We build pick-and-place axes and small machine tools, and we need our own 750 W servo motor for them.
It is an AC servo motor with a built-in position encoder and no brake. It runs from the drives and cables we already stock.

1. Output: 2.39 N m continuously at 3000 rpm and 7.16 N m for 3 s. It must reach 6000 rpm at light load.
2. Supply: 200 V three-phase from the drive, 5.4 A rated and 16.9 A peak.
3. Mounting: 80 mm square flange, 70 h7 pilot 3 mm high, four M6 cap screws on a 90 mm circle. Plain 16 h6 shaft ending 40 mm from the mounting face.
4. Shaft loads: 392 N radially, 5 mm from the shaft's end, together with 147 N endways in either direction. Bearings to last 15,000 h at 3000 rpm.
5. Rotor inertia: 1.0e-4 kg m² at most, because the axes reverse constantly.
6. Position: absolute, 17 bits a turn, over a serial link. Turns are counted with the power off, from a 3.6 V cell at the drive.
7. Power plug: takes six blades 2.4 x 0.8 mm at 3.5 mm pitch (U, V, W, two for a brake, earth). It enters a 24 x 4.6 mm opening and has two M2 screws 21.4 mm apart, 7.7 mm ahead of the blades. Its front side has two grooves for 1 x 1 mm keys, between U and V and between the two brake blades. Earth must connect first.
8. Encoder plug: seven poles, two M2 screws.
9. Size: 130 mm behind the mounting face at most, within the flange's square. Connectors may stand up to 60 mm from the shaft axis on one side. Mass 2.6 kg at most.
10. Surroundings: 40 °C air, rated on a bare aluminium plate 250 x 250 x 6 mm, insulation class B (130 °C), storage down to -20 °C. IP55 with both plugs on; the machine covers the shaft's exit.
11. Safety: 1.5 kV insulation test, and all outside metal earthed.
12. Volume 30,000 a year. Middle price range: cost matters, but not ahead of reliability.

# The design

**What the numbers ask for**

The drive fixes the torque constant. Rated duty needs 2.39 / 5.4 = 0.44 N m/A with the motor hot, and peak duty needs 7.16 / 16.9 = 0.42 N m/A. The 200 V supply limits it from above, because the motor must still reach 6000 rpm. The other hard cases are the side load far out on the shaft, and heat in a small closed body.

**Rotor diameter against inertia**

I choose a 40 mm stator bore and a 40 mm stack. A 46 mm bore with a 30 mm stack has the same D²L and saves 10 mm of length. But inertia grows with D⁴L. With the same 3 mm magnets, core and magnets would gain about 40% and take the rotor past the limit.

As drawn, the core has 0.29e-4, the magnets 0.26e-4, and shaft, end rings, band and bearing rings about 0.29e-4. That makes 0.84e-4 kg m².

**Twelve teeth, ten poles**

Eight poles on twelve teeth would be simpler to drive, but the winding factor is 0.87 against 0.93 for ten. Cogging would come 24 times a turn instead of 60, and stronger.

The magnets are NdFeB, 3 mm thick, bonded to a laminated core. At 6000 rpm each 8.1 g magnet pulls outward with 0.0081 x 0.0179 x 628² = 57 N. Glue alone would see 0.16 MPa, but one failed bond would lock the motor, so a 0.2 mm glass band goes round them. Its stress is 10 x 57 / 2π / (0.2 x 40) = 11 MPa. The gap between band and teeth is 0.4 mm.

**Separate teeth, for the copper**

A one-piece stator must let a winding needle, about 2.5 mm wide, pass between coils. Here 0.5 mm separates them. The needle would take 1 mm from coil sides that average 3.5 mm deep, and about 50 turns would fit.

So each tooth is its own pack of 80 sheets, wound in the open and then closed into a ring. It holds 70 turns of 0.63 mm wire: 70 x 0.312 = 21.8 mm² of copper in 35 mm², or 62%.

The turns have a narrow window. My estimates, still to be tested, are 2.48 N m at 5.4 A and 7.21 N m at 16.9 A, both hot. Below 70 turns the peak torque falls short. Cold, at about 0.51 N m/A, the motor generates 0.51 / 3 x 628 x √3 = 185 V at 6000 rpm, so above 75 turns it would exceed the supply.

Each phase has two parallel branches of two coils. A coil's 23 g of wire is 8.2 m long and has 0.45 ohm, which is also the phase's resistance. Hot, the copper loses about 3 x 5.4² x 0.61 = 53 W.

Polyester film of 0.19 mm lines each slot, and PBT caps guide the wire at the ends. Epoxy potting carries the heat to the frame.

**A frame that grips the stator hot and survives the cold**

The corners must be cut back so that a key reaches the M6 screws. That leaves walls of 2 mm outside the 74 mm stator.

The frame is shrunk on, 0.10 to 0.15 mm tight. At about 113 °C aluminium outgrows steel by 74 x 11.7e-6 x 93 = 0.08 mm, so the loosest pair keeps only 0.02 mm. A 2 mm steel pin in one tooth's notch therefore carries the whole peak torque: 7.16 / 0.037 = 194 N, or 62 MPa in shear.

At -20 °C the tightest pair stretches the frame by 0.185 / 74, which is 172 MPa on average and more in the thin walls. Die-cast A380 yields at about 160 MPa, so the frame is a 6061-T6 extrusion, bored to size.

**Bearings and shaft under 392 N**

The load acts 46 mm ahead of the front bearing's middle, and the bearings are 74 mm apart. The rear one carries 392 x 46 / 74 = 244 N and the front one 636 N.

A wave washer preloads the rear bearing with 105 N, which adds to an outward pull. The front bearing's equivalent load is then 0.56 x 636 + 1.8 x 252 = 810 N. A 6204 (12.7 kN) lasts about 20,000 h at 3000 rpm. A 6203 would last about 10,000 h and fail the brief.

The front bearing locates the shaft between a shoulder and a circlip, and a screwed keeper holds its outer ring. The rear 6202 floats. An O-ring round it stops its outer ring from creeping.

The shaft is C45. Bending is worst at the root of the 16 mm end: 392 x 32 mm gives 31 MPa before the fillet's notch effect. Even a notch factor of 4, as for the circlip groove, makes 125 MPa; C45 bears about 250 MPa in rotating bending.

**Bringing power in through a plastic ring**

A cast ring with a socket insert needs two walls on each side of the 4.6 mm opening, say 1.5 mm of plastic and 2 mm of metal. That is 11.6 mm of length, and one more seal. A ring moulded in PPS-GF40 is its own insulator and takes 9.5 mm.

The price is plastic in the rear bearing's load path. Its spigot, bore and faces are therefore turned, and four aluminium sleeves take the body screws' clamp, 2 / (0.2 x 0.004) = 2.5 kN each. The sleeves also bond the frame to the rear bracket.

Floor ribs between the blades raise the creepage from 2.7 to 5.7 mm. The earth blade stands 1.2 mm higher than the rest, and two ribs stop a reversed plug. A four-layer ring board joins the 24 coil ends into a star, which saves wiring them by hand.

**An encoder behind a hot motor**

A PPS base with a 1.5 mm air gap separates the encoder from the rear bracket. An LED shines through a 33 mm glass disc onto a photodiode array. The disc has 256 periods, each divided 512 times: 131,072 steps, or 17 bits. It runs 1 mm clear on both sides.

The hub sits on a 1:10 taper, without play. The disc is glued on after the hub is tight, centred on the turning shaft to 0.003 mm. That leaves 0.003 / 14.5 rad = 0.7 arc minutes, which a stored table corrects. A ring magnet in the hub serves the turn counter. I expect about 93 °C at the board, so its plugs are 105 °C grades.

**Making 30,000 a year**

Both brackets and the encoder cover are die-cast A380, machined only at fits, holes, threads and joints. The sheets come from progressive dies that lock them into packs. The contacts are stamped brass, and the PPS and PBT parts are moulded. Bearings, magnets, screws, seals, disc and encoder connector are bought.

**Assembly and service**

1. Wind the teeth, close and spot-weld the ring, and shrink on the frame.
2. Fit the ring board and socket ring, solder the phases and pour the resin.
3. Set the finished rotor into the front bracket and screw down the keeper while it is still in reach.
4. Lower the stator over the rotor, add the rear bracket and tighten four long M4 screws, then the earth screw.
5. Build up the encoder from behind, calibrate it, and close the cover.

Dowels fit one way round only. The encoder harness has a loop, so the cover can be laid aside. The potted stator can't be rewound.

**Check against the brief**

- Torque: to be tested. Estimates are 2.48 and 7.21 N m; the peak has under 1% in hand, less than magnets vary, so the stack must grow (see Temperature).
- 6000 rpm: to be tested; 185 V generated against 200 V.
- Supply current: to be tested with the torque.
- Flange, pilot and shaft: met: 80 mm square, pilot 70 h7 x 3 mm, four 7 mm holes on 90 mm, shaft 16 h6 to 40 mm.
- Shaft loads and bearing life: loads met, with about 20,000 h to fatigue against 15,000; how long the grease lasts in a hot motor is to be tested. An inward push above the 105 N preload shifts the rotor by the bearing's play, about 0.2 mm, before circlip and keeper stop it.
- Inertia: met, 0.84e-4 against 1.0e-4 kg m².
- Position: to be tested. The disc gives 17 bits if the board divides each period 512 times; the board's chips, also for the serial link and for counting turns on the 3.6 V cell, aren't drawn and must be chosen for your drive's protocol.
- Plugs: power met, drawn to the brief's sizes with earth 1.2 mm first. The encoder socket has seven poles and two M2 threads; its pattern must still be checked against your cable.
- Size: met, 115.5 of 130 mm behind the face and 50.6 of 60 mm from the axis to the connector's top.
- Mass: met, 2.3 of 2.6 kg.
- Temperature: to be tested, and the weakest point. I estimate a 130 °C hot spot on the bare plate, with no margin to class B; a blackened plate gives about 110 °C. The brief's plate is bare, so the copper loss must fall before release, by a longer stack with fewer, thicker turns.
- Storage at -20 °C: to be tested. I estimate 207 MPa in the frame's thin walls, against a yield of about 240 MPa. The key pin's hole, which about triples the stress beside it, has to be worked out.
- IP55: to be tested. O-rings seal every housing joint; the shaft has only a 0.5 mm gap.
- Insulation test and earthing: to be tested on every motor.
- Cost: not costed; due before release.

design.py (build123d, millimetres) builds the pieces and their assembly, and ends with product, the parts list, where each made piece names the folder of its shop programs. Its other words: bodies: what moves as one, the first standing still; joins: how the copies of a body hold; joints: a tree, each at 0 in the pose drawn; flexible: thin and springy; cables: drawn only; order: each copy with the way it comes from, and how far; show: about six seconds of the product at work; stands: false if it is held, hung or bolted down; mounted: what a wall, door or bench holds; in_place: wound, tied or threaded where it sits; carries: the load of its use; yearly: how many are made in a year; spec: the ratings, loads, sizes and flows of such a product; drives: what moves each axis; tools: tool points with their payload. Part 1 of 2:

FILE: design.py
"""750 W permanent-magnet AC servo motor, 80 mm flange, with a 17-bit absolute encoder and no brake."""

from functools import cache
from math import cos, radians, sin, tan

from build123d import *


# Sizes lie in the motor's own frame: z along the shaft from the mounting face, y up, x to the far side.
SIDE = 80
MOTOR = Plane(origin=(0, 0, SIDE / 2), x_dir=(0, 1, 0), z_dir=(1, 0, 0))

# Body section and its seams
RELIEF, RELIEF_R, EDGE_R = 25.5, 7, 1
FLANGE_BACK, FRAME_FRONT, FRAME_BACK = -8, -15.5, -77
HOUSING_BACK, BRACKET_BACK, BASE_BACK, COVER_BACK = -86.5, -94.5, -98, -115.5
SEAM_R, ROOT_R, BREAK, FLANGE_BREAK, FRAME_BREAK, NOTCH_R = 0.8, 0.8, 0.5, 0.3, 0.2, 0.5
DRAFT, CORE_DRAFT, MOULD_DRAFT = 1.25, 2.5, 0.75
LOBE_CIRCLE, BODY_SCREW_ANGLE, COVER_SCREW_ANGLE = 41, 60, 30
M3_CLEAR, M4_CLEAR, REAM_STOCK, DRILL_POINT = 3.4, 4.5, 0.2, tan(radians(20))
M3_WASHER, M4_WASHER = (5.5, 3.2, 0.45), (7, 4.3, 0.5)  # serrated conical washers, drawn as they lie pressed flat

# Mounting face: 70 h7 pilot and four holes for M6 on a 90 circle, the usual 80 mm servo flange
CORNER_CIRCLE, FLANGE_R, MOUNT_CIRCLE, MOUNT_HOLE = 105, 4, 90, 7
PILOT_D, PILOT_BORE, PILOT_H = 70, 66, 3
RECESS_FLOOR, NOSE_D, SHAFT_GAP_D = -1.5, 51, 21

# Bearings as bore, outside, width, and the inner ring's outside: 6204 and 6202 on k5 journals in H7 seats
FRONT_BEARING, REAR_BEARING = (20, 47, 14, 28.6), (15, 35, 11, 21.4)
FRONT_SEAT, REAR_SEAT, WASHER_GAP, JOURNAL_GRIP, SEAT_PLAY = -4, -79.5, 1.5, 0.01, 0.01
FRONT_BEARING_BACK, REAR_BEARING_BACK = FRONT_SEAT - FRONT_BEARING[2], REAR_SEAT - REAR_BEARING[2]
REAR_FLOOR, REAR_BEARING_MIDDLE = REAR_BEARING_BACK - WASHER_GAP, REAR_SEAT - REAR_BEARING[2] / 2
KEEPER_NIP = 0.2  # the front ring, 14 +0/-0.12 wide, stands 0.08 to 0.2 out of its seat, so the keeper always clamps it
KEEPER_FACE = FRONT_BEARING_BACK + KEEPER_NIP

# Inside of the front bracket
LIP_BACK, CLIP_ROOM_D = -2.3, 41
FRONT_SPIGOT_D, FRONT_SPIGOT_BORE, FRONT_SPIGOT_END = 73, 67, -20
FRONT_BOSS_D, FRONT_POCKET_FLOOR, RIB_W, KEEPER_BOSS_D, BOSS_W = 53, -4.5, 2.5, 6, 7
KEEPER_D, KEEPER_BORE, KEEPER_T, KEEPER_CIRCLE, KEEPER_ANGLE = 64, 42, 1.5, 27.2, 75  # each screw's head lies between two coils
BODY_TAP_DEPTH, KEEPER_TAP_DEPTH, FRONT_DOWEL_BEYOND = 10, 7.5, 5
SPIGOT_PLAY = 0.04
LOBE_CORE_AT, LOBE_CORE_D, LOBE_CORE_DEPTH = (15, 36.3), 3.3, 10

# O-rings as bore and cord, their grooves and the dowels
FRONT_RING, BRACKET_RING, COVER_RING, PORT_RING = (70, 1.5), (66, 1.5), (72, 1.5), (9, 1)
GROOVE_W, GROOVE_DEPTH, FRONT_GROOVE = 2.1, 1.2, -17.6
FRAME_RING, SEAT_RING = (74, 1), (35, 1)
BORE_GROOVE_W, BORE_GROOVE_DEPTH, FRAME_GROOVE = 1.4, 0.78, -72.4  # the plug screws' holes lie outside the frame's ring
DOWEL, LOBE_HOLE, DOWEL_ANGLE = (4, 10), 4.3, 300
SMALL_DOWEL, SMALL_DOWEL_CIRCLE, SMALL_DOWEL_ANGLE, SMALL_DOWEL_BEYOND, DOWEL_SLOT_L = (2, 6), 37.8, 258, 0.6, 2.6
DOWEL_SUNK = 0.6  # the share of a dowel's length, with its grooved half, that is driven into its reamed hole
DOWEL_PLAY, FRAME_DOWEL_DEPTH, FRAME_VOID_D = 0.06, 6, 3.2  # each dowel's free end fits one hole only

# Stator: 12 teeth, 74 x 40 x 40
TEETH, LAYERS, SHEET = 12, 80, 0.5
STATOR_D, STATOR_BORE, STACK_FRONT = 74, 40, -28.5
STACK = LAYERS * SHEET
STACK_BACK = STACK_FRONT - STACK
HALF_PITCH = 180 / TEETH
TOOTH_W, YOKE, SHOE_W, SHOE_TIP, SHOE_ROOT = 6.6, 32.5, 8.2, 20.4, 21.5
TONGUE_R, TONGUE_CIRCLE, NOTCH_W, NOTCH_DEPTH = 0.7, 35.4, 2.1, 1.2
PEG_HOLE, PEG_AT, PEG_H, CAP_PLAY = 1.8, 34, 1.5, 0.06
LOCK_D, LOCK_H, LOCK_GRIP, TOOTH_LOCKS = 1.5, 0.25, 0.01, [(0, 24), (0, 30)]  # half-sheared pegs, by which the die presses the sheets into packs
SHRINK_FIT, SEAM_PLAY = 0.1, 0.02
KEY_PIN, KEY_PIN_AT, KEY_PIN_GRIP = (2, 4), -64.5, 0.02  # it is tight in its hole, stands 1 in the lowest tooth's notch, clocks the stator and bears the peak torque, 200 N
LINER_T, LINER_LAP, LINER_FLAP = 0.19, 2, 4  # the film laps each end cap by 2, and folds round both edges of the coil

# Winding: 70 turns of 0.63 wire a tooth; with the magnets at 110 C they give 2.5 N m at 5.4 A and 7.2 N m at 16.9 A
WIRE, COIL_IN, COIL_OUT, COIL_GAP = 0.63, 22, 32, 0.5
COIL_BORE, REBATE_H, BED_R = TOOTH_W + 2 * LINER_T, LINER_LAP + 0.1, 0.5
BED_H = REBATE_H + BED_R
CHEEK_W, CHEEK_T, CHEEK_H = 10, 1.5, 5.6
WALL_W, WALL_R, WALL_H, POST_W, POST_H, GATE_REST = 14.4, 35.2, 6.6, 3.6, 8, 0.15
PIN_D, PIN_L, PIN_FOOT, PIN_CIRCLE, PIN_GRIP, PIN_CHAMFER = 1.2, 7, 3.2, 33.75, 0.015, 0.2
RING_BOARD_D, RING_BOARD_BORE, BOARD_T, PIN_HOLE = 70.6, 41, 1.6, 1.45
RING_BOARD_FRONT = STACK_BACK - POST_H
RESIN_FRONT, RESIN_BACK, RESIN_PAD_W, RESIN_DIMPLE_D, RESIN_DIMPLE_DEPTH = STACK_FRONT + POST_H, -79, 24, 7, 1.3

# Rotor: 10 crowned magnets on a laminated core
POLES, CORE_D, CORE_BORE, CORE_RIB_W, CORE_RIB_H, CORE_LOCK_CIRCLE = 10, 32.8, 21, 1, 0.6, 13.4
MAGNET_W, MAGNET_T, MAGNET_EDGE, BAND_T = 9, 3, 18.8, 0.2
BALANCE_D, BALANCE_T, CORE_GRIP = 37, 2, 0.04

# Shaft: plain 16 h6 end with a 20 collar
SHAFT_D, SHAFT_TIP, COLLAR_FRONT, COLLAR_FILLET = 16, 40, 3, 0.8
COLLAR_GROOVE_AT, COLLAR_GROOVE_W = 1, 0.5
CENTRE_D, STUB_CENTRE_D = 3, 4.4
SHOULDER_D, REAR_SHOULDER_D, STUB_D, STUB_END, STUB_TAPER, STUB_TAP_DEPTH = 25, 19, 8, -99.5, 1 / 10, 8
CLIP_T, CLIP_GROOVE_D, CLIP_GROOVE_W, RELIEF_W, RELIEF_DEPTH = 1.2, 19, 1.3, 1.5, 0.25

# Terminal housing and power port
PORT_W, PORT_L, PORT_AT, PORT_FLOOR = 24, 4.6, -82.7, 34.2
CONTACTS, CONTACT_PITCH, BLADE_W, BLADE_T, BLADE_POINT = 6, 3.5, 2.4, 0.8, 0.5
CONTACT_TOP, EARTH_TOP = 38.6, 39.8  # earth makes first and breaks last
PLUG_SCREW_SPAN, PLUG_SCREW_AT = 21.4, -75
KEYS_AT, KEY_W = (2 * CONTACT_PITCH, -CONTACT_PITCH), 1  # two ribs on the socket's front wall stop a reversed plug at the mouth
BARRIER_W, BARRIER_H = 1.3, 1.5  # ribs on its floor make the creepage between blades 5.7
CONTACT_ROWS, SHOULDER_W, IDLE_FOOT, TAIL_W, CONTACT_END, CONTACT_HOLE = (24.6, 27.8), 1.2, 29.5, 1.5, -75.9, 2
EARTH_ARM_AT, EARTH_ARM_W, EARTH_EYE_D, EARTH_COLLAR_H = 23, 4, 7, 1
HOUSING_BORE, HOUSING_SPIGOT_END, HOUSING_PLAY, WEB_T, SPIGOT_LEAD = 71, -70.2, 0.06, 2, 0.8
HOUSING_CORE_AT, HOUSING_CORE_D = (15, 35.5), 2.4
PORT_BOSS_W, PORT_BOSS_UNDER, CONTACT_PLAY = 27, 31.8, 0.04  # the play takes the epoxy that seals each contact
SLEEVE = (6, 4.4, FRAME_BACK - HOUSING_BACK)  # metal sleeves take the body screws' load past the plastic, and bond the frame to the earthed rear bracket

# Rear bracket
HEAD_POCKET_D, HEAD_SEAT = 8.6, -89.5
REAR_SPIGOT_D, REAR_SPIGOT_BORE, REAR_SPIGOT_H, SPIGOT_GAP_FLOOR = 63, 58.5, 2, -87
HUB_BOSS_D, REAR_POCKET_FLOOR, STUB_GAP_D = 40.5, -91.5, 13
BASE_PILOT_D, BASE_PILOT_H, SCREW_CIRCLE, BASE_SCREW_ANGLE, EARTH_ANGLE = 18, 1.5, 25.5, 45, 135

# Encoder
AIR_GAP, AIR_GAP_D, BASE_HUB_D, RIM_D, RIM_T, RIM_H = 1.5, 62, 22, 70.5, 1.5, 2
BOARD_POST_D, BOARD_POST_CIRCLE, BOARD_POST_ANGLE, BOARD_SCREW_HOLE, BOARD_PILOT = 5, 20, 60, 2.8, (1.8, 5.6)
BOARD_PEG_D, BOARD_PEG_ANGLE, PEG_POST_D, BOARD_PEG_PLAY, BASE_PLAY = 1.5, 120, 3, 0.05, 0.1  # pilot and pegs set the detector on the tracks within 0.1
EARTH_HEAD_ROOM_D = 7
ENCODER_BOARD_D, ENCODER_BOARD_FRONT = 47, -106.7
ENCODER_BOARD_BACK = ENCODER_BOARD_FRONT - BOARD_T
TRACK_R, LED_D, LED_H, LED_TOP, LED_BOSS_D = 14.5, 4, 3, -101, 6.8
DISC_D, DISC_T, DISC_FRONT = 33, 1, -102  # it runs 1 mm from the LED and 1 mm from the grating
DISC_ROOM = 0.1  # in this play its tracks are centred optically on the running shaft, to 0.003, before its glue is cured
HUB_D, HUB_FRONT, HUB_FLANGE_D, HUB_FLANGE_T, HUB_WEB = 12, -92.5, 18, 1, 1.3
HUB_FLOOR = STUB_END - 0.5  # the screw draws the hub onto the taper, and its floor stays clear of the stub
TURN_MAGNET = (9, 6, 2.5)
HUB_BACK = HUB_FLOOR - HUB_WEB - TURN_MAGNET[2]
DETECTOR_W, DETECTOR_H, GRATING_T = 5, 2, 0.7
HEADER_AT, HEADER_DEPTH, HEADER_H, POLE_PITCH, ENCODER_POLES, LED_POLES = 20, 4.3, 2.9, 1, 7, 2

# Encoder cover and connector
COVER_R, COVER_SEAT, COVER_NOTCH_D = 1.5, -108.5, 6.6
COVER_BORE, COVER_WALL, COVER_CORE_D = 71, 2, 4.2
PAD_X, PAD_Z, PAD_W, PAD_L, PAD_R, PAD_TOP = 11.5, -106.5, 19, 14, 2, 41.5
PAD_SCREWS = [(way * 7.2, -way * 4.8) for way in (1, -1)]
PAD_TAP_DEPTH, PORT_RECESS_D, PORT_RECESS_DEPTH = 4, PORT_RING[0] + 2.6, 0.8  # the hole under the connector passes the harness plug, 8.4 across its corners
CONNECTOR_NECK = 9  # it lines the hole in the cover
CONNECTOR_FLANGE_T, TOWER_W, TOWER_L, TOWER_TOP = 2.8, 15.5, 11, 8.8
PAD = Plane(origin=(PAD_X, PAD_TOP, PAD_Z), x_dir=(1, 0, 0), z_dir=(0, 1, 0))

UP = (Align.CENTER, Align.CENTER, Align.MIN)
DOWN = (Align.CENTER, Align.CENTER, Align.MAX)


def polar(r, angle):
    return r * cos(radians(angle)), r * sin(radians(angle))


def around(r, count, start):
    return [polar(r, start + k * 360 / count) for k in range(count)]


def level(z):
    return Plane.XY.offset(z)


BODY_SCREWS = around(LOBE_CIRCLE, 4, BODY_SCREW_ANGLE)
COVER_SCREWS = around(LOBE_CIRCLE, 4, COVER_SCREW_ANGLE)
COVER_CORES = around(LOBE_CIRCLE - 0.4, 4, BODY_SCREW_ANGLE - 1)
MOUNT_HOLES = around(MOUNT_CIRCLE / 2, 4, 45)
KEEPER_SCREWS = around(KEEPER_CIRCLE, 3, KEEPER_ANGLE)
BASE_SCREWS = around(SCREW_CIRCLE, 2, BASE_SCREW_ANGLE)
BOARD_SCREWS = around(BOARD_POST_CIRCLE, 3, BOARD_POST_ANGLE)
BOARD_PEGS = [polar(BOARD_POST_CIRCLE, way * BOARD_PEG_ANGLE) for way in (1, -1)]
EARTH_SCREW = polar(SCREW_CIRCLE, EARTH_ANGLE)
SMALL_DOWEL_AT = polar(SMALL_DOWEL_CIRCLE, SMALL_DOWEL_ANGLE)
CORE_LOCKS = around(CORE_LOCK_CIRCLE, POLES // 2, 90)
DOWEL_AT, *SPARE_LOBES = around(LOBE_CIRCLE, 4, DOWEL_ANGLE)
TOOTH_PINS = [polar(PIN_CIRCLE, 90 + way * HALF_PITCH / 2) for way in (-1, 1)]
COIL_PINS = around(PIN_CIRCLE, 2 * TEETH, 90 - HALF_PITCH / 2)
CONTACTS_AT = [((CONTACTS - 1) / 2 - k) * CONTACT_PITCH for k in range(CONTACTS)]  # U, V, W, two idle, earth
CONTACT_SPOTS = [(x, CONTACT_ROWS[1 - k % 2]) for k, x in enumerate(CONTACTS_AT[:3])]


# ---------------------------------------------------------------- shared sketches and features


def body_outline(edge_r=EDGE_R):
    """The square section with its four corner reliefs, which leave room for the mounting screws' key."""
    with BuildSketch() as sketch:
        Rectangle(SIDE, 2 * RELIEF)
        Rectangle(2 * RELIEF, SIDE)
        fillet(sketch.vertices().filter_by(lambda v: max(abs(v.X), abs(v.Y)) < RELIEF + 1), RELIEF_R)
        fillet(sketch.vertices().filter_by(lambda v: max(abs(v.X), abs(v.Y)) > SIDE / 2 - 0.1), edge_r)
    return sketch.sketch


def lobe_notches(angle, d):
    """Four notches round the screws in the lobes, open to the flat and to the relief."""
    x, y = polar(LOBE_CIRCLE, angle)
    with BuildSketch() as sketch:
        with PolarLocations(0, 4), Locations((x - d / 2, y - d / 2)):
            RectangleRounded(3 * d, 3 * d, d / 2, align=(Align.MIN, Align.MIN))
    return sketch.sketch


def ribbed_pocket(inner_d, outer_d, ribs, width):
    """A ring-shaped pocket between a bearing boss and a spigot, crossed by evenly spaced ribs, the first along x."""
    with BuildSketch() as sketch:
        Circle(outer_d / 2)
        Circle(inner_d / 2, mode=Mode.SUBTRACT)
        with PolarLocations(0, ribs):
            Rectangle(outer_d, width, align=(Align.MIN, Align.CENTER), mode=Mode.SUBTRACT)
        fillet(sketch.vertices(), 2)
    return sketch.sketch


def turned(*corners):
    """A half section of (r, z) corners, to be revolved about z."""
    with BuildSketch(Plane.XZ) as sketch:
        Polygon(*corners, align=None)
    return sketch.sketch


def ring(inner_d, outer_d, z0, z1):
    return turned((inner_d / 2, z0), (outer_d / 2, z0), (outer_d / 2, z1), (inner_d / 2, z1))


def face_groove(o_ring, z, way):
    """The groove of an O-ring in a flat face; way is the sign of z into the piece."""
    return ring(o_ring[0] - 0.2, o_ring[0] - 0.2 + 2 * GROOVE_W, z, z + way * GROOVE_DEPTH)


def bore_groove(bore, z):
    """The groove of an O-ring in a bore."""
    return ring(bore - 1, bore + 2 * BORE_GROOVE_DEPTH, z - BORE_GROOVE_W / 2, z + BORE_GROOVE_W / 2)


def stub_radius(z):
    """Of the 1:10 taper that carries the encoder hub."""
    return (STUB_D + (z - STUB_END) * STUB_TAPER) / 2


def lamination(section, locks, end):
    """One sheet of a pack: its pegs are pressed into the pits of the next; the end sheet is pierced there instead, which parts one pack from the next."""
    with BuildPart(mode=Mode.PRIVATE) as part:
        extrude(section, amount=SHEET)
        with Locations(*locks):
            Cylinder(LOCK_D / 2, SHEET if end else LOCK_H, align=UP, mode=Mode.SUBTRACT)
        if not end:
            with Locations(level(SHEET)), Locations(*locks):
                Cylinder((LOCK_D + LOCK_GRIP) / 2, LOCK_H, align=UP)
    return part.part


def tap_drill_depth(pitch, depth):
    return depth + 1.5 * pitch + 0.1


def tapped(d, pitch, depth):
    """A blind thread down from z = 0, with 1.5 pitches of tap drill and its point beyond."""
    r, end = (d - pitch) / 2, tap_drill_depth(pitch, depth)
    with BuildPart(mode=Mode.PRIVATE) as hole:
        revolve(turned((0, 0), (d / 2, 0), (d / 2, -depth), (r, -depth), (r, -end), (0, -end - r * DRILL_POINT)), Axis.Z)
    return hole.part


def dowel_seat(dowel, beyond):
    """A reamed hole down from z = 0, with the drilled hole and its point beyond."""
    r, drilled_r, depth = dowel[0] / 2, (dowel[0] - REAM_STOCK) / 2, dowel[1] * DOWEL_SUNK
    with BuildPart(mode=Mode.PRIVATE) as hole:
        revolve(turned((0, 0), (r, 0), (r, -depth), (drilled_r, -depth), (drilled_r, -depth - beyond), (0, -depth - beyond - drilled_r * DRILL_POINT)), Axis.Z)
    return hole.part


def facing_back(spots, z):
    """Places on a face that looks toward the encoder."""
    return [Location((x, y, z), (180, 0, 0)) for x, y in spots]


def edges_at(part, z):
    return part.edges().filter_by(lambda e: abs((e @ 0).Z - z) + abs((e @ 0.5).Z - z) < 1e-3)


def outer_edges(part, z):
    return part.faces().filter_by(Plane.XY).filter_by(lambda f: abs(f.center().Z - z) < 1e-3).sort_by(SortBy.AREA)[-1].outer_wire().edges()


# ---------------------------------------------------------------- housing


@cache
def make_front_bracket():
    """Die-cast flange with the pilot, the seat of the locating bearing and a spigot into the frame."""
    spigot_r, seat_r, groove_r = (FRONT_SPIGOT_D - SPIGOT_PLAY) / 2, (FRONT_BEARING[1] + SEAT_PLAY) / 2, FRONT_SPIGOT_D / 2 - GROOVE_DEPTH
    lean = tan(radians(CORE_DRAFT))
    with BuildPart() as part:
        with BuildSketch() as flange:
            Rectangle(SIDE, SIDE)
            Circle(CORNER_CIRCLE / 2, mode=Mode.INTERSECT)
            fillet(flange.vertices(), FLANGE_R)
        extrude(amount=FLANGE_BACK, taper=DRAFT)
        extrude(body_outline(), amount=FRAME_FRONT, taper=DRAFT)
        chamfer(outer_edges(part, 0), FLANGE_BREAK)
        revolve(turned((0, 0), (PILOT_D / 2, 0), (PILOT_D / 2, PILOT_H - BREAK), (PILOT_D / 2 - BREAK, PILOT_H), (0, PILOT_H)), Axis.Z)
        with BuildSketch(Plane.XZ) as recess:
            Polygon((0, 0), (NOSE_D / 2, 0), (NOSE_D / 2 + 1, RECESS_FLOOR), (PILOT_BORE / 2 - (PILOT_H - RECESS_FLOOR) * lean, RECESS_FLOOR),
                    (PILOT_BORE / 2 - FLANGE_BREAK * lean, PILOT_H - FLANGE_BREAK), (PILOT_BORE / 2 + FLANGE_BREAK, PILOT_H), (0, PILOT_H), align=None)
            fillet(recess.vertices().filter_by(lambda v: v.X > 1 and v.Y < 1), SEAM_R)
        revolve(axis=Axis.Z, mode=Mode.SUBTRACT)
        # spigot, bearing seat, ribbed pocket and cored lobes
        revolve(turned((0, FRAME_FRONT), (spigot_r, FRAME_FRONT), (spigot_r, FRONT_SPIGOT_END + 1), (spigot_r - BREAK, FRONT_SPIGOT_END),
                       (FRONT_SPIGOT_BORE / 2, FRONT_SPIGOT_END), (FRONT_SPIGOT_BORE / 2, KEEPER_FACE), (0, KEEPER_FACE)), Axis.Z)
        revolve(ring(2 * groove_r, FRONT_SPIGOT_D, FRONT_GROOVE + GROOVE_W / 2, FRONT_GROOVE - GROOVE_W / 2), Axis.Z, mode=Mode.SUBTRACT)
        pocket = Location((0, 0, KEEPER_FACE), KEEPER_ANGLE + 30) * ribbed_pocket(FRONT_BOSS_D, FRONT_SPIGOT_BORE - 1, 6, RIB_W)
        extrude(pocket, amount=FRONT_POCKET_FLOOR - KEEPER_FACE, taper=CORE_DRAFT, mode=Mode.SUBTRACT)
        fillet(edges_at(part, FRONT_POCKET_FLOOR), ROOT_R)
        with BuildSketch(level(KEEPER_FACE)), Locations(*KEEPER_SCREWS):
            Circle(KEEPER_BOSS_D / 2)
        extrude(amount=FRONT_SEAT - KEEPER_FACE, taper=-DRAFT)
        revolve(turned((0, 1), (SHAFT_GAP_D / 2, 1), (SHAFT_GAP_D / 2, LIP_BACK), (CLIP_ROOM_D / 2, LIP_BACK), (CLIP_ROOM_D / 2, FRONT_SEAT), (seat_r, FRONT_SEAT),
                       (seat_r, KEEPER_FACE + BREAK), (seat_r + BREAK, KEEPER_FACE), (0, KEEPER_FACE)), Axis.Z, mode=Mode.SUBTRACT)
        with Locations(*MOUNT_HOLES):
            Hole(MOUNT_HOLE / 2, -FLANGE_BACK)
        # both mouths of each mounting hole are broken, like the pilot's inner edge
        chamfer(part.edges(Select.LAST).filter_by(GeomType.CIRCLE).filter_by(lambda e: abs(e.radius - MOUNT_HOLE / 2) < 1e-3), FLANGE_BREAK)
        with Locations(*facing_back(BODY_SCREWS, FRAME_FRONT)):
            add(tapped(4, 0.7, BODY_TAP_DEPTH), mode=Mode.SUBTRACT)
        with Locations(*facing_back(KEEPER_SCREWS, KEEPER_FACE)):
            add(tapped(3, 0.5, KEEPER_TAP_DEPTH), mode=Mode.SUBTRACT)
        with Locations(*facing_back([DOWEL_AT], FRAME_FRONT)):
            add(dowel_seat(DOWEL, FRONT_DOWEL_BEYOND), mode=Mode.SUBTRACT)
        with BuildSketch(level(FRAME_FRONT)), Locations(*SPARE_LOBES):
            Circle(LOBE_HOLE / 2)
        extrude(amount=FRONT_POCKET_FLOOR - FRAME_FRONT, taper=CORE_DRAFT, mode=Mode.SUBTRACT)
        with BuildSketch(level(FRAME_FRONT)), PolarLocations(0, 4), Locations(LOBE_CORE_AT, LOBE_CORE_AT[::-1]):
            Circle(LOBE_CORE_D / 2)
        extrude(amount=LOBE_CORE_DEPTH, taper=2, mode=Mode.SUBTRACT)
    return part.part


def frame_section(bore):
    """The extruded section; four holes pass the body screws, and four voids, too small for a dowel, keep the walls even."""
    with BuildSketch() as sketch:
        add(body_outline())
        Circle(bore / 2, mode=Mode.SUBTRACT)
        with Locations(*BODY_SCREWS):
            Circle(M4_CLEAR / 2, mode=Mode.SUBTRACT)
        with Locations(DOWEL_AT, *SPARE_LOBES):
            Circle(FRAME_VOID_D / 2, mode=Mode.SUBTRACT)
    return sketch.sketch


@cache
def make_frame():
    """Extruded tube, bored for a shrink fit on the stator, which stops on a shoulder with a relieved corner."""
    front_r, seat_r = FRONT_SPIGOT_D / 2, STATOR_D / 2
    with BuildPart() as part:
        extrude(level(FRAME_FRONT) * frame_section(FRONT_SPIGOT_D), amount=FRAME_BACK - FRAME_FRONT)
        chamfer(outer_edges(part, FRAME_FRONT) + outer_edges(part, FRAME_BACK), FRAME_BREAK)
        # bores, O-ring groove, dowel holes and the key pin's hole
        revolve(turned((0, FRAME_FRONT), (front_r + BREAK, FRAME_FRONT), (front_r, FRAME_FRONT - 1), (front_r, STACK_FRONT), (seat_r + RELIEF_DEPTH, STACK_FRONT),
                       (seat_r + RELIEF_DEPTH, STACK_FRONT - BREAK), (seat_r, STACK_FRONT - RELIEF_W), (seat_r, FRAME_BACK + BREAK), (seat_r + BREAK, FRAME_BACK), (0, FRAME_BACK)), Axis.Z, mode=Mode.SUBTRACT)
        revolve(bore_groove(STATOR_D, FRAME_GROOVE), Axis.Z, mode=Mode.SUBTRACT)
        with Locations((*DOWEL_AT, FRAME_FRONT), *facing_back([DOWEL_AT], FRAME_BACK)):
            Hole((DOWEL[0] + DOWEL_PLAY) / 2, FRAME_DOWEL_DEPTH)
        with BuildSketch(Plane.XZ), Locations((0, KEY_PIN_AT)):
            Circle((KEY_PIN[0] - KEY_PIN_GRIP) / 2)
        extrude(amount=SIDE, mode=Mode.SUBTRACT)
        # M2 threads for the power plug's screws
        with BuildSketch(Plane.XZ), Locations((0, PLUG_SCREW_AT)), GridLocations(PLUG_SCREW_SPAN, 0, 2, 1):
            Circle(1)
        extrude(amount=-SIDE, mode=Mode.SUBTRACT)
    return part.part


@cache
def make_terminal_housing():
    """Insulating ring round the connection board; the power socket is moulded into its top."""
    spigot_r, web = (STATOR_D - HOUSING_PLAY) / 2, HOUSING_BACK + WEB_T
    lean = tan(radians(MOULD_DRAFT)) * (HOUSING_SPIGOT_END - web)
    top = Plane(origin=(0, SIDE / 2, PORT_AT), x_dir=(1, 0, 0), z_dir=(0, 1, 0))
    with BuildPart() as part:
        extrude(level(FRAME_BACK) * body_outline(), amount=HOUSING_BACK - FRAME_BACK, taper=MOULD_DRAFT)
        # spigot, room, web and the holes of the sleeves and dowels
        revolve(turned((0, FRAME_BACK), (spigot_r, FRAME_BACK), (spigot_r, HOUSING_SPIGOT_END - SPIGOT_LEAD), (spigot_r - 0.3, HOUSING_SPIGOT_END), (0, HOUSING_SPIGOT_END)), Axis.Z)
        revolve(turned((0, HOUSING_SPIGOT_END), (HOUSING_BORE / 2 + lean, HOUSING_SPIGOT_END), (HOUSING_BORE / 2, web), (REAR_SPIGOT_D / 2, web),
                       (REAR_SPIGOT_D / 2, HOUSING_BACK + 0.3), (REAR_SPIGOT_D / 2 + 0.3, HOUSING_BACK), (0, HOUSING_BACK)), Axis.Z, mode=Mode.SUBTRACT)
        with BuildSketch(level(web)):
            with Locations((0, PORT_BOSS_UNDER)):
                RectangleRounded(PORT_BOSS_W, 6, 1, align=(Align.CENTER, Align.MIN))
        extrude(amount=RESIN_BACK - web, taper=MOULD_DRAFT)
        with BuildSketch(level(FRAME_BACK)), Locations(*SPARE_LOBES):
            Circle(LOBE_HOLE / 2)
        extrude(amount=HOUSING_BACK - FRAME_BACK, taper=MOULD_DRAFT, mode=Mode.SUBTRACT)
        with Locations(level(FRAME_BACK)):
            with Locations(*BODY_SCREWS):
                Hole(SLEEVE[0] / 2)
            with Locations(DOWEL_AT):
                Hole(DOWEL[0] / 2)
        with BuildSketch(level(HOUSING_BACK)), Locations(SMALL_DOWEL_AT):
            SlotOverall(DOWEL_SLOT_L, SMALL_DOWEL[0] + DOWEL_PLAY, rotation=SMALL_DOWEL_ANGLE)
        extrude(amount=SMALL_DOWEL[1] / 2, mode=Mode.SUBTRACT)
        # eight holes core out the lobes
        with BuildSketch(level(HOUSING_BACK)), PolarLocations(0, 4), Locations(HOUSING_CORE_AT, HOUSING_CORE_AT[::-1]):
            Circle(HOUSING_CORE_D / 2)
        extrude(amount=FRAME_BACK - HOUSING_BACK - WEB_T, taper=MOULD_DRAFT, mode=Mode.SUBTRACT)
        # power socket with its keys, barriers and blade slots
        with BuildSketch(top):
            RectangleRounded(PORT_W, PORT_L, BREAK)
            with Locations(*[(x, -PORT_L / 2) for x in KEYS_AT]):
                Rectangle(KEY_W, 2 * KEY_W, mode=Mode.SUBTRACT)
        extrude(amount=PORT_FLOOR - SIDE / 2, taper=1, mode=Mode.SUBTRACT)
        with BuildSketch(top.offset(PORT_FLOOR - SIDE / 2)), GridLocations(CONTACT_PITCH, 0, CONTACTS - 1, 1):
            Rectangle(BARRIER_W, PORT_L)
        extrude(amount=BARRIER_H)
        with BuildSketch(top), GridLocations(CONTACT_PITCH, 0, CONTACTS, 1):
            Rectangle(BLADE_T + CONTACT_PLAY, BLADE_W + CONTACT_PLAY)
        extrude(amount=PORT_BOSS_UNDER - 1 - SIDE / 2, mode=Mode.SUBTRACT)
    return part.part


def spigot_gap():
    """The rear bracket's spigot is broken under the power contacts, which so stay 3 mm from earthed metal"""
    with BuildSketch() as sketch:
        with Locations((0, REAR_SPIGOT_BORE / 2)):
            Rectangle(PORT_BOSS_W, 12)
    return sketch.sketch


@cache
def make_rear_bracket():
    """Die-cast plate with the floating bearing's seat, where an O-ring keeps the outer ring from creeping; the body screws' heads lie in its four notches."""
    spigot_r, spigot_end, seat_r = (REAR_SPIGOT_D - HOUSING_PLAY) / 2, HOUSING_BACK + REAR_SPIGOT_H, (REAR_BEARING[1] + SEAT_PLAY) / 2
    pilot_r, pilot_end, lean = BASE_PILOT_D / 2, BRACKET_BACK - BASE_PILOT_H, tan(radians(CORE_DRAFT))
    with BuildPart() as part:
        extrude(level(HOUSING_BACK) * body_outline(), amount=BRACKET_BACK - HOUSING_BACK, taper=DRAFT)
        fillet(outer_edges(part, HOUSING_BACK), SEAM_R)
        extrude(level(BRACKET_BACK) * lobe_notches(BODY_SCREW_ANGLE, HEAD_POCKET_D), amount=HEAD_SEAT - BRACKET_BACK, taper=CORE_DRAFT, mode=Mode.SUBTRACT)
        # spigots, bearing boss, pocket, grooves and holes
        pocket = Location((0, 0, HOUSING_BACK), BASE_SCREW_ANGLE) * ribbed_pocket(HUB_BOSS_D + 1.5, REAR_SPIGOT_BORE - 0.5, 4, BOSS_W)
        extrude(pocket, amount=REAR_POCKET_FLOOR - HOUSING_BACK, taper=CORE_DRAFT, mode=Mode.SUBTRACT)
        fillet(edges_at(part, REAR_POCKET_FLOOR), ROOT_R)
        revolve(turned((REAR_SPIGOT_BORE / 2, HOUSING_BACK), (spigot_r, HOUSING_BACK), (spigot_r, spigot_end - 0.3), (spigot_r - 0.3, spigot_end),
                       (REAR_SPIGOT_BORE / 2 + REAR_SPIGOT_H * lean, spigot_end)), Axis.Z)
        with BuildSketch(level(SPIGOT_GAP_FLOOR)):
            add(spigot_gap())
            Circle(spigot_r, mode=Mode.INTERSECT)
        extrude(amount=spigot_end - SPIGOT_GAP_FLOOR, mode=Mode.SUBTRACT)
        revolve(turned((0, HOUSING_BACK), (HUB_BOSS_D / 2 + (REAR_SEAT - HOUSING_BACK) * lean, HOUSING_BACK), (HUB_BOSS_D / 2, REAR_SEAT), (0, REAR_SEAT)), Axis.Z)
        revolve(turned((0, BRACKET_BACK), (pilot_r, BRACKET_BACK), (pilot_r, pilot_end + 0.3), (pilot_r - 0.3, pilot_end), (0, pilot_end)), Axis.Z)
        revolve(turned((0, REAR_SEAT), (seat_r + BREAK, REAR_SEAT), (seat_r, REAR_SEAT - BREAK), (seat_r, REAR_FLOOR), (STUB_GAP_D / 2, REAR_FLOOR),
                       (STUB_GAP_D / 2, pilot_end), (0, pilot_end)), Axis.Z, mode=Mode.SUBTRACT)
        revolve(bore_groove(REAR_BEARING[1], REAR_BEARING_MIDDLE), Axis.Z, mode=Mode.SUBTRACT)
        revolve(face_groove(BRACKET_RING, HOUSING_BACK, -1), Axis.Z, mode=Mode.SUBTRACT)
        revolve(face_groove(BRACKET_RING, BRACKET_BACK, 1), Axis.Z, mode=Mode.SUBTRACT)
        with BuildSketch(level(HOUSING_BACK)):
            with Locations(*BODY_SCREWS):
                Circle(M4_CLEAR / 2)
            with Locations(EARTH_SCREW):
                Circle(M3_CLEAR / 2)
            with Locations(*COVER_SCREWS, *BASE_SCREWS):
                Circle(1.5)  # M3
        extrude(amount=BRACKET_BACK - HOUSING_BACK, mode=Mode.SUBTRACT)
        with Locations((*SMALL_DOWEL_AT, HOUSING_BACK)):
            add(dowel_seat(SMALL_DOWEL, SMALL_DOWEL_BEYOND), mode=Mode.SUBTRACT)
    return part.part


@cache
def make_encoder_base():
    """Plate that keeps the motor's heat from the encoder, and carries its LED and its board."""
    with BuildPart() as part:
        extrude(level(BRACKET_BACK) * body_outline(), amount=BASE_BACK - BRACKET_BACK, taper=MOULD_DRAFT)
        # air gap, groove, rim, posts, pegs, LED seat and room for the earth screw's head
        with BuildSketch(level(BRACKET_BACK)):
            Circle(AIR_GAP_D / 2)
            Circle(BASE_HUB_D / 2, mode=Mode.SUBTRACT)
            with Locations(*BASE_SCREWS):
                Circle(BOSS_W / 2, mode=Mode.SUBTRACT)
        extrude(amount=-AIR_GAP, mode=Mode.SUBTRACT)
        revolve(face_groove(COVER_RING, BASE_BACK, 1), Axis.Z, mode=Mode.SUBTRACT)
        revolve(turned((RIM_D / 2 - RIM_T, BASE_BACK), (RIM_D / 2, BASE_BACK), (RIM_D / 2, BASE_BACK - RIM_H + BREAK), (RIM_D / 2 - BREAK, BASE_BACK - RIM_H),
                       (RIM_D / 2 - RIM_T, BASE_BACK - RIM_H)), Axis.Z)
        with BuildSketch(level(BASE_BACK)), Locations(*BOARD_SCREWS):
            Circle(BOARD_POST_D / 2)
        extrude(amount=ENCODER_BOARD_FRONT - BASE_BACK, taper=MOULD_DRAFT)
        with BuildSketch(level(ENCODER_BOARD_FRONT)), Locations(*BOARD_SCREWS):
            Circle(BOARD_PILOT[0] / 2)
        extrude(amount=BOARD_PILOT[1], taper=MOULD_DRAFT, mode=Mode.SUBTRACT)
        with BuildSketch(level(BASE_BACK)), Locations(*BOARD_PEGS):
            Circle(PEG_POST_D / 2)
        extrude(amount=ENCODER_BOARD_FRONT - BASE_BACK, taper=MOULD_DRAFT)
        with Locations(*facing_back(BOARD_PEGS, ENCODER_BOARD_FRONT)):
            Cylinder(BOARD_PEG_D / 2, BOARD_T, align=UP)
        chamfer(edges_at(part, ENCODER_BOARD_BACK), 0.3)
        with BuildSketch(level(BASE_BACK)), Locations((0, -TRACK_R)):
            Circle(LED_BOSS_D / 2)
        extrude(amount=LED_TOP - BASE_BACK, taper=MOULD_DRAFT)
        with BuildSketch(level(LED_TOP)), Locations((0, -TRACK_R)):
            Circle(LED_D / 2 + 0.1)
            Rectangle(2.4, LED_BOSS_D, align=(Align.CENTER, Align.MAX))
        extrude(amount=LED_H, mode=Mode.SUBTRACT)
        with BuildSketch(level(BRACKET_BACK)):
            Circle((BASE_PILOT_D + BASE_PLAY) / 2)
            with Locations(*COVER_SCREWS, *BASE_SCREWS):
                Circle(M3_CLEAR / 2 + 0.05)
            with Locations(EARTH_SCREW):
                Circle(EARTH_HEAD_ROOM_D / 2)
        extrude(amount=BASE_BACK - BRACKET_BACK, taper=MOULD_DRAFT, mode=Mode.SUBTRACT)
    return part.part


def cover_room():
    depth = BASE_BACK - COVER_BACK - COVER_WALL
    with BuildPart(mode=Mode.PRIVATE) as part:
        with BuildSketch(Plane.XZ) as room:
            Polygon((0, BASE_BACK), (COVER_BORE / 2, BASE_BACK), (COVER_BORE / 2 - depth * tan(radians(CORE_DRAFT)), BASE_BACK - depth), (0, BASE_BACK - depth), align=None)
            fillet(room.vertices().group_by(Axis.Y)[0].sort_by(Axis.X)[-1], COVER_R)
        revolve(axis=Axis.Z)
    return part.part


@cache
def make_encoder_cover():
    """Die-cast cap that shields the encoder, with four screw notches and the connector's pad."""
    with BuildPart() as part:
        extrude(level(BASE_BACK) * body_outline(COVER_R + BREAK), amount=COVER_BACK - BASE_BACK, taper=DRAFT)
        fillet(outer_edges(part, BASE_BACK), SEAM_R)
        fillet(outer_edges(part, COVER_BACK), COVER_R)
        extrude(level(COVER_BACK) * lobe_notches(COVER_SCREW_ANGLE, COVER_NOTCH_D + BREAK), amount=COVER_SEAT - COVER_BACK, taper=DRAFT, mode=Mode.SUBTRACT)
        fillet(part.edges(Select.NEW), NOTCH_R)
        with BuildSketch(PAD):
            RectangleRounded(PAD_W, PAD_L, PAD_R)
        extrude(amount=-2.5, taper=-8)
        # room, cored lobes, wire hole, seal recess and threads
        add(cover_room(), mode=Mode.SUBTRACT)
        with BuildSketch(level(BASE_BACK)), Locations(*COVER_CORES):
            Circle(COVER_CORE_D / 2)
        extrude(amount=COVER_BACK + COVER_WALL - BASE_BACK, taper=CORE_DRAFT, mode=Mode.SUBTRACT)
        with Locations(level(BASE_BACK)), Locations(*COVER_SCREWS):
            Hole(M3_CLEAR / 2, BASE_BACK - COVER_SEAT)
        with Locations(PAD):
            CounterBoreHole(PORT_RING[0] / 2, PORT_RECESS_D / 2, PORT_RECESS_DEPTH, 12)
            with Locations(*PAD_SCREWS):
                add(tapped(2, 0.4, PAD_TAP_DEPTH), mode=Mode.SUBTRACT)
    return part.part


@cache
def make_bearing_keeper():
    """Ring that clamps the front bearing's outer ring against its shoulder with over 1 kN; the screws spring it down by the nip, and it is drawn flat"""
    with BuildPart() as part:
        with BuildSketch():
            Circle(KEEPER_D / 2)
            Circle(KEEPER_BORE / 2, mode=Mode.SUBTRACT)
            with Locations(*KEEPER_SCREWS):
                Circle(M3_CLEAR / 2, mode=Mode.SUBTRACT)
        extrude(amount=KEEPER_T)
    return part.part


# ---------------------------------------------------------------- stator


def tooth_outline():
    """One T-shaped tooth along +y, with a tongue on one side of its yoke and a groove on the other."""
    back_r, corner = (STATOR_D + SHRINK_FIT) / 2, YOKE * tan(radians(HALF_PITCH))
    half = [(SHOE_W / 2, STATOR_BORE / 2 - 2), (SHOE_W / 2, SHOE_TIP), (TOOTH_W / 2, SHOE_ROOT), (TOOTH_W / 2, YOKE), (corner, YOKE), polar(back_r + 3, 90 - HALF_PITCH)]
    with BuildSketch() as sketch:
        Polygon(*half, *[(-x, y) for x, y in reversed(half)], align=None)
        fillet(sketch.vertices().filter_by(lambda v: abs(abs(v.X) - TOOTH_W / 2) < 1e-6), 2 * LINER_T)
        Circle(back_r, mode=Mode.INTERSECT)
        Circle(STATOR_BORE / 2, mode=Mode.SUBTRACT)
        with Locations(polar(TONGUE_CIRCLE, 90 - HALF_PITCH)):
            Circle(TONGUE_R)
        with Locations(polar(TONGUE_CIRCLE, 90 + HALF_PITCH)):
            Circle(TONGUE_R + SEAM_PLAY, mode=Mode.SUBTRACT)
        with Locations((0, back_r)):
            RectangleRounded(NOTCH_W, 2 * NOTCH_DEPTH, 0.3, mode=Mode.SUBTRACT)
        with Locations((0, PEG_AT)):
            Circle(PEG_HOLE / 2, mode=Mode.SUBTRACT)
    return sketch.sketch


@cache
def make_tooth_lamination():
    return lamination(tooth_outline(), TOOTH_LOCKS, end=False)


@cache
def make_tooth_end_lamination():
    return lamination(tooth_outline(), TOOTH_LOCKS, end=True)


def liner_path():
    """The film's outer face, from the shoe's flap round the half slot to the yoke's flap."""
    def middle(y):
        return y * tan(radians(HALF_PITCH)) - SEAM_PLAY, y

    return [middle(SHOE_ROOT + LINER_FLAP), middle(SHOE_ROOT), (TOOTH_W / 2, SHOE_ROOT), (TOOTH_W / 2, YOKE), middle(YOKE), middle(YOKE - LINER_FLAP)]


@cache
def make_slot_liner():
    """Creased film round one side of a coil; it springs into the end caps' rebates, and both flaps are laid over the coil after winding."""
    shoe_flap, *corners, yoke_flap = (Vector(*spot) for spot in liner_path())
    with BuildPart() as part:
        with BuildSketch() as section:
            Polygon(*reversed(corners), align=None)
            fillet(section.vertices(), 2 * LINER_T)
            offset(amount=-LINER_T, mode=Mode.SUBTRACT)
            with Locations((shoe_flap + yoke_flap) / 2):
                Rectangle(4 * LINER_T, (yoke_flap - shoe_flap).length, rotation=-HALF_PITCH, mode=Mode.SUBTRACT)
        extrude(amount=STACK / 2 + LINER_LAP, both=True)
    return part.part


def liner_rebates():
    """The room that an end cap leaves for the ends of both liners."""
    with BuildPart(mode=Mode.PRIVATE) as part:
        with BuildSketch(), Locations((0, SHOE_ROOT)):
            Rectangle(2 * WALL_W, YOKE - SHOE_ROOT, align=(Align.CENTER, Align.MIN))
            Rectangle(TOOTH_W, YOKE - SHOE_ROOT, align=(Align.CENTER, Align.MIN), mode=Mode.SUBTRACT)
        extrude(amount=REBATE_H)
    return part.part


@cache
def make_tooth_insulator():
    """End cap of a tooth: a bed for the wire between two cheeks, rebates over the liners, two pin holes and a post for the board; a peg in the yoke and two legs astride the shoe locate it."""
    cheek_in = COIL_IN - CHEEK_T
    with BuildPart() as part:
        with BuildSketch(Plane.XZ.offset(-COIL_IN + BREAK)) as bed:
            Rectangle(TOOTH_W, BED_H, align=(Align.CENTER, Align.MIN))
            fillet(bed.vertices().group_by(Axis.Y)[-1], BED_R)
        extrude(amount=COIL_IN - COIL_OUT - 2 * BREAK)
        with BuildSketch(), Locations((0, COIL_IN)):
            RectangleRounded(CHEEK_W, CHEEK_T, 0.3, align=(Align.CENTER, Align.MAX))
        extrude(amount=CHEEK_H, taper=MOULD_DRAFT)
        for width, height in ((WALL_W, WALL_H), (POST_W, POST_H)):
            with BuildSketch():
                with Locations((0, COIL_OUT)):
                    Rectangle(width, SIDE, align=(Align.CENTER, Align.MIN))
                Circle(WALL_R, mode=Mode.INTERSECT)
            extrude(amount=height, taper=MOULD_DRAFT)
        add(liner_rebates(), mode=Mode.SUBTRACT)
        with BuildSketch():
            with Locations((0, COIL_IN)):
                RectangleRounded(CHEEK_W, CHEEK_T, 0.3, align=(Align.CENTER, Align.MAX))
            with Locations((0, cheek_in)):
                Rectangle(CHEEK_W, SHOE_ROOT - cheek_in, align=(Align.CENTER, Align.MIN), mode=Mode.INTERSECT)
            with GridLocations(CAP_PLAY, 0, 2, 1):
                add(tooth_outline(), mode=Mode.SUBTRACT)
            with Locations((0, PEG_AT)):
                Circle((PEG_HOLE - CAP_PLAY) / 2)
        extrude(amount=-PEG_H)
        chamfer(edges_at(part, -PEG_H).filter_by(lambda e: e.is_closed), PIN_CHAMFER)
        with Locations(level(PIN_FOOT)), Locations(*TOOTH_PINS):
            Cylinder((PIN_D - PIN_GRIP) / 2, WALL_H, align=UP, mode=Mode.SUBTRACT)
    return part.part


@cache
def coil_envelope():
    """The outside of a coil, which thickens toward the yoke as the slot widens; both ends are wrapped round their pins."""
    lead = -STACK / 2 - WALL_H - WIRE / 2
    with BuildPart(mode=Mode.PRIVATE) as part:
        for y in (COIL_IN, COIL_OUT):
            build = y * tan(radians(HALF_PITCH)) - COIL_GAP / 2 - COIL_BORE / 2
            with BuildSketch(Plane.XZ.offset(-y)):
                RectangleRounded(COIL_BORE + 2 * build, STACK + 2 * (BED_H + build), BED_R + build)
        loft(ruled=True)
        with BuildSketch(level(lead)), Locations(*TOOTH_PINS):
            Circle(PIN_D / 2 + WIRE)
            Rectangle(WIRE, 4, align=(Align.CENTER, Align.MAX))
        extrude(amount=WIRE / 2, both=True)
    return part.part


@cache
def make_coil():
    with BuildPart() as part:
        add(coil_envelope())
        with BuildSketch(Plane.XZ):
            RectangleRounded(COIL_BORE, STACK + 2 * BED_H, BED_R)
        extrude(amount=-SIDE, mode=Mode.SUBTRACT)
        with Locations(level(-STACK / 2)), Locations(*TOOTH_PINS):
            Cylinder(PIN_D / 2, POST_H, align=DOWN, mode=Mode.SUBTRACT)
    return part.part


@cache
def make_terminal_pin():
    """Its foot is knurled, and pressed into the rear tooth insulator."""
    with BuildPart() as part:
        Cylinder(PIN_D / 2, PIN_L, align=UP)
        chamfer(part.edges().filter_by(GeomType.CIRCLE), PIN_CHAMFER)
    return part.part


@cache
def make_connection_board():
    """Ring board that joins the twelve coils into a star; its top faces the coils."""
    with BuildPart() as part:
        with BuildSketch():
            Circle(RING_BOARD_D / 2)
            Circle(RING_BOARD_BORE / 2, mode=Mode.SUBTRACT)
            with Locations(*COIL_PINS):
                Circle(PIN_HOLE / 2, mode=Mode.SUBTRACT)
            with Locations(*CONTACT_SPOTS):
                Circle(CONTACT_HOLE / 2, mode=Mode.SUBTRACT)
        extrude(amount=BOARD_T)
    return part.part


def contact_plane(x):
    """Where a contact's blank lies: its x runs forward from the socket's middle, and its y is the motor's."""
    return Plane(origin=(x + BLADE_T / 2, 0, PORT_AT), x_dir=(0, 0, 1), z_dir=(-1, 0, 0))


def blade_outline(top, foot):
    """A pointed blade, which its slot keeps from turning, on a stem whose shoulder stops under the socket's floor."""
    with BuildSketch() as sketch:
        with Locations((-BLADE_W / 2, foot)):
            Rectangle(BLADE_W, top - foot, align=(Align.MIN, Align.MIN))
            chamfer(sketch.vertices().group_by(Axis.Y)[-1], BLADE_POINT)
            Rectangle(BLADE_W + SHOULDER_W, PORT_BOSS_UNDER - foot, align=(Align.MIN, Align.MIN))
    return sketch.sketch


def phase_contact(row):
    """A blade of the power socket, with a pointed tail that reaches forward into the connection board."""
    with BuildPart() as part:
        with BuildSketch() as blank:
            add(blade_outline(CONTACT_TOP, row - TAIL_W / 2))
            with Locations((0, row)):
                Rectangle(CONTACT_END - PORT_AT, TAIL_W, align=(Align.MIN, Align.CENTER))
            chamfer(blank.vertices().group_by(Axis.X)[-1], 0.3)
        extrude(amount=BLADE_T)
    return part.part


@cache
def make_long_contact():
    return phase_contact(CONTACT_ROWS[0])


@cache
def make_short_contact():
    return phase_contact(CONTACT_ROWS[1])


@cache
def make_idle_contact():
    """Only the version with a brake has wires on these two."""
    with BuildPart() as part:
        extrude(blade_outline(CONTACT_TOP, IDLE_FOOT), amount=BLADE_T)
    return part.part

def earth_arm():
    """The earth contact beyond its bend, which ends at x = 0, and the middle of its eye."""
    eye = (CONTACTS_AT[-1] - 1.5 * BLADE_T - EARTH_SCREW[0], EARTH_SCREW[1])
    with BuildSketch() as sketch:
        SlotCenterPoint((Vector(EARTH_ARM_W / 2, EARTH_ARM_AT) + eye) / 2, eye, EARTH_ARM_W - 0.4)
        with Locations((0, EARTH_ARM_AT)):
            Rectangle(EARTH_ARM_W / 2 + BLADE_T, EARTH_ARM_W, align=(Align.MIN, Align.CENTER))
        with Locations(eye):
            Circle(EARTH_EYE_D / 2)
    return sketch.sketch, eye


@cache
def make_earth_contact():
    """One piece from the socket's longest blade to a tapped eye, which the earth screw draws onto the rear bracket"""
    back, (arm, eye) = HOUSING_BACK - PORT_AT, earth_arm()
    bend = back + 2 * BLADE_T
    arm_plane = Plane(origin=(back, 0, 2 * BLADE_T), x_dir=(0, 0, 1), z_dir=(-1, 0, 0))
    with BuildPart() as part:
        with BuildSketch():
            add(blade_outline(EARTH_TOP, EARTH_ARM_AT - EARTH_ARM_W / 2))
            with Locations((bend, EARTH_ARM_AT)):
                Rectangle(-bend, EARTH_ARM_W, align=(Align.MIN, Align.CENTER))
        extrude(amount=BLADE_T)
        with BuildSketch(Plane.YZ.offset(bend)), Locations((EARTH_ARM_AT, BLADE_T / 2)):
            Rectangle(EARTH_ARM_W, BLADE_T)
        revolve(axis=Axis((bend, 0, 2 * BLADE_T), (0, 1, 0)), revolution_arc=90)
        extrude(arm_plane * arm, amount=BLADE_T, dir=(1, 0, 0))
        with Locations(arm_plane), Locations(eye):
            Cylinder((3 + BLADE_T) / 2, BLADE_T + EARTH_COLLAR_H, align=DOWN)
            Hole(1.5)  # M3
    return part.part


def socket_contacts():
    """The six contacts in the motor's frame."""
    kinds = (make_short_contact(), make_long_contact(), make_short_contact(), make_idle_contact(), make_idle_contact(), make_earth_contact())
    return [contact_plane(x) * kind for x, kind in zip(CONTACTS_AT, kinds)]


@cache
def make_stator_resin():
    """Heat-conducting epoxy that fills the slots, and covers the coil ends, the board and the contacts' stems."""
    middle, contacts = STACK_FRONT - STACK / 2, socket_contacts()
    bore_r, housing_r = STATOR_BORE / 2 + BREAK, HOUSING_BORE / 2 + (RESIN_BACK - HOUSING_BACK - WEB_T) * tan(radians(MOULD_DRAFT))
    mouth_r = housing_r + (HOUSING_SPIGOT_END - RESIN_BACK) * tan(radians(MOULD_DRAFT))
    with BuildPart() as part:
        revolve(turned((bore_r, RESIN_FRONT), (FRONT_SPIGOT_D / 2, RESIN_FRONT), (FRONT_SPIGOT_D / 2, STACK_FRONT), (STATOR_D / 2 - 1, STACK_FRONT), (STATOR_D / 2 - 1, STACK_BACK),
                       (STATOR_D / 2, STACK_BACK), (STATOR_D / 2, HOUSING_SPIGOT_END), (mouth_r, HOUSING_SPIGOT_END), (housing_r, RESIN_BACK),
                       (RING_BOARD_BORE / 2 + 1, RESIN_BACK), (RING_BOARD_BORE / 2 + 1, RING_BOARD_FRONT), (bore_r, RING_BOARD_FRONT)), Axis.Z)
        with BuildSketch(level(RESIN_BACK)):
            Rectangle(RESIN_PAD_W, PORT_BOSS_UNDER, align=(Align.CENTER, Align.MIN))
            Circle(RING_BOARD_BORE / 2 + 1, mode=Mode.SUBTRACT)
        extrude(amount=HOUSING_BACK + WEB_T - RESIN_BACK)
        with Locations(level(RESIN_FRONT)), Locations(*KEEPER_SCREWS):
            Hole(RESIN_DIMPLE_D / 2, RESIN_DIMPLE_DEPTH)
        with BuildSketch(level(STACK_BACK)):
            Circle(STATOR_D / 2)
            RegularPolygon(YOKE - LINER_T, TEETH, major_radius=False, rotation=HALF_PITCH, mode=Mode.SUBTRACT)
            with PolarLocations(0, TEETH):
                Rectangle(COIL_BORE, YOKE, align=(Align.CENTER, Align.MIN))
        extrude(amount=STACK, mode=Mode.SUBTRACT)
        for inner, outer in ((SHOE_ROOT, SHOE_ROOT + LINER_FLAP + LINER_T), (YOKE - LINER_FLAP - LINER_T, YOKE)):
            with BuildSketch(level(middle)):
                RegularPolygon(outer, TEETH, major_radius=False, rotation=HALF_PITCH)
                RegularPolygon(inner, TEETH, major_radius=False, rotation=HALF_PITCH, mode=Mode.SUBTRACT)
            extrude(amount=STACK / 2 + LINER_LAP, both=True, mode=Mode.SUBTRACT)
        with Locations(level(middle)), PolarLocations(0, TEETH):
            add(coil_envelope(), mode=Mode.SUBTRACT)
        with BuildSketch(level(middle)), PolarLocations(0, TEETH), Locations((0, COIL_IN)):
            Rectangle(CHEEK_W, 2 * CHEEK_T, align=(Align.CENTER, Align.MAX))
        extrude(amount=STACK / 2 + CHEEK_H, both=True, mode=Mode.SUBTRACT)
        for width, height in ((WALL_W, WALL_H), (POST_W, POST_H)):
            with BuildSketch(level(middle)):
                with PolarLocations(0, TEETH), Locations((0, COIL_OUT)):
                    Rectangle(width, 4, align=(Align.CENTER, Align.MIN))
                Circle(WALL_R + GATE_REST, mode=Mode.INTERSECT)
            extrude(amount=STACK / 2 + height, both=True, mode=Mode.SUBTRACT)
        revolve(ring(RING_BOARD_BORE, RING_BOARD_D, RING_BOARD_FRONT, RING_BOARD_FRONT - BOARD_T), Axis.Z, mode=Mode.SUBTRACT)
        with Locations(level(STACK_BACK - PIN_FOOT)), Locations(*COIL_PINS):
            Cylinder(PIN_D / 2, PIN_L, align=DOWN, mode=Mode.SUBTRACT)
        add(contacts, mode=Mode.SUBTRACT)
    return part.part


# ---------------------------------------------------------------- rotor


@cache
def make_shaft():
    """Plain 16 h6 output end."""
    out_r, front_r, rear_r, stub_r, core_r = SHAFT_D / 2, (FRONT_BEARING[0] + JOURNAL_GRIP) / 2, (REAR_BEARING[0] + JOURNAL_GRIP) / 2, STUB_D / 2, (CORE_BORE + CORE_GRIP) / 2
    core_front, core_back, shoulder_r = STACK_FRONT + BALANCE_T, STACK_BACK - BALANCE_T, REAR_SHOULDER_D / 2
    with BuildPart() as part:
        with BuildSketch(Plane.XZ) as section:
            Polygon((0, SHAFT_TIP), (out_r - BREAK, SHAFT_TIP), (out_r, SHAFT_TIP - BREAK), (out_r, COLLAR_FRONT),
                    (front_r - BREAK, COLLAR_FRONT), (front_r, COLLAR_FRONT - BREAK), (front_r, FRONT_BEARING_BACK),
                    (SHOULDER_D / 2, FRONT_BEARING_BACK), (SHOULDER_D / 2, core_front), (core_r, core_front), (core_r, core_back),
                    (shoulder_r, core_back - 2), (shoulder_r, REAR_SEAT), (rear_r, REAR_SEAT), (rear_r, REAR_BEARING_BACK + BREAK),
                    (rear_r - BREAK, REAR_BEARING_BACK), (stub_radius(REAR_BEARING_BACK), REAR_BEARING_BACK), (stub_radius(STUB_END + 0.3), STUB_END + 0.3), (stub_r - 0.3, STUB_END), (0, STUB_END), align=None)
            fillet(section.vertices().sort_by_distance((out_r, COLLAR_FRONT))[0], COLLAR_FILLET)
        revolve(axis=Axis.Z)
        revolve(ring(CLIP_GROOVE_D, SHOULDER_D, FRONT_SEAT, FRONT_SEAT + CLIP_GROOVE_W), Axis.Z, mode=Mode.SUBTRACT)
        revolve(ring(2 * (front_r - RELIEF_DEPTH), SHOULDER_D, COLLAR_GROOVE_AT, COLLAR_GROOVE_AT + COLLAR_GROOVE_W), Axis.Z, mode=Mode.SUBTRACT)
        # grinding reliefs at the bearing shoulders
        revolve(ring(2 * (front_r - RELIEF_DEPTH), SHOULDER_D, FRONT_BEARING_BACK, FRONT_BEARING_BACK + RELIEF_W), Axis.Z, mode=Mode.SUBTRACT)
        revolve(ring(2 * (rear_r - RELIEF_DEPTH), SHOULDER_D, REAR_SEAT, REAR_SEAT - RELIEF_W), Axis.Z, mode=Mode.SUBTRACT)
        with Locations((0, 0, SHAFT_TIP)):
            Cone(0, CENTRE_D / 2, CENTRE_D / 2, align=DOWN, mode=Mode.SUBTRACT)
        with Locations(*facing_back([(0, 0)], STUB_END)):
            add(tapped(3, 0.5, STUB_TAP_DEPTH), mode=Mode.SUBTRACT)
            Cone(0, STUB_CENTRE_D / 2, STUB_CENTRE_D / 2, align=DOWN, mode=Mode.SUBTRACT)
    return part.part


def core_outline():
    """Ring with a small rib between each two magnets"""
    with BuildSketch() as sketch:
        Circle(CORE_D / 2)
        with PolarLocations(CORE_D / 2, POLES, 90 + 180 / POLES):
            RectangleRounded(2 * CORE_RIB_H, CORE_RIB_W, SHEET / 2)
        Circle(CORE_BORE / 2, mode=Mode.SUBTRACT)
    return sketch.sketch


@cache
def make_rotor_lamination():
    return lamination(core_outline(), CORE_LOCKS, end=False)


@cache
def make_rotor_end_lamination():
    return lamination(core_outline(), CORE_LOCKS, end=True)


@cache
def make_balance_ring():
    """Non-magnetic end ring that holds the core together and gives stock for balancing"""
    with BuildPart() as part:
        Cylinder(BALANCE_D / 2, BALANCE_T, align=UP)
        Hole(CORE_BORE / 2)
    return part.part
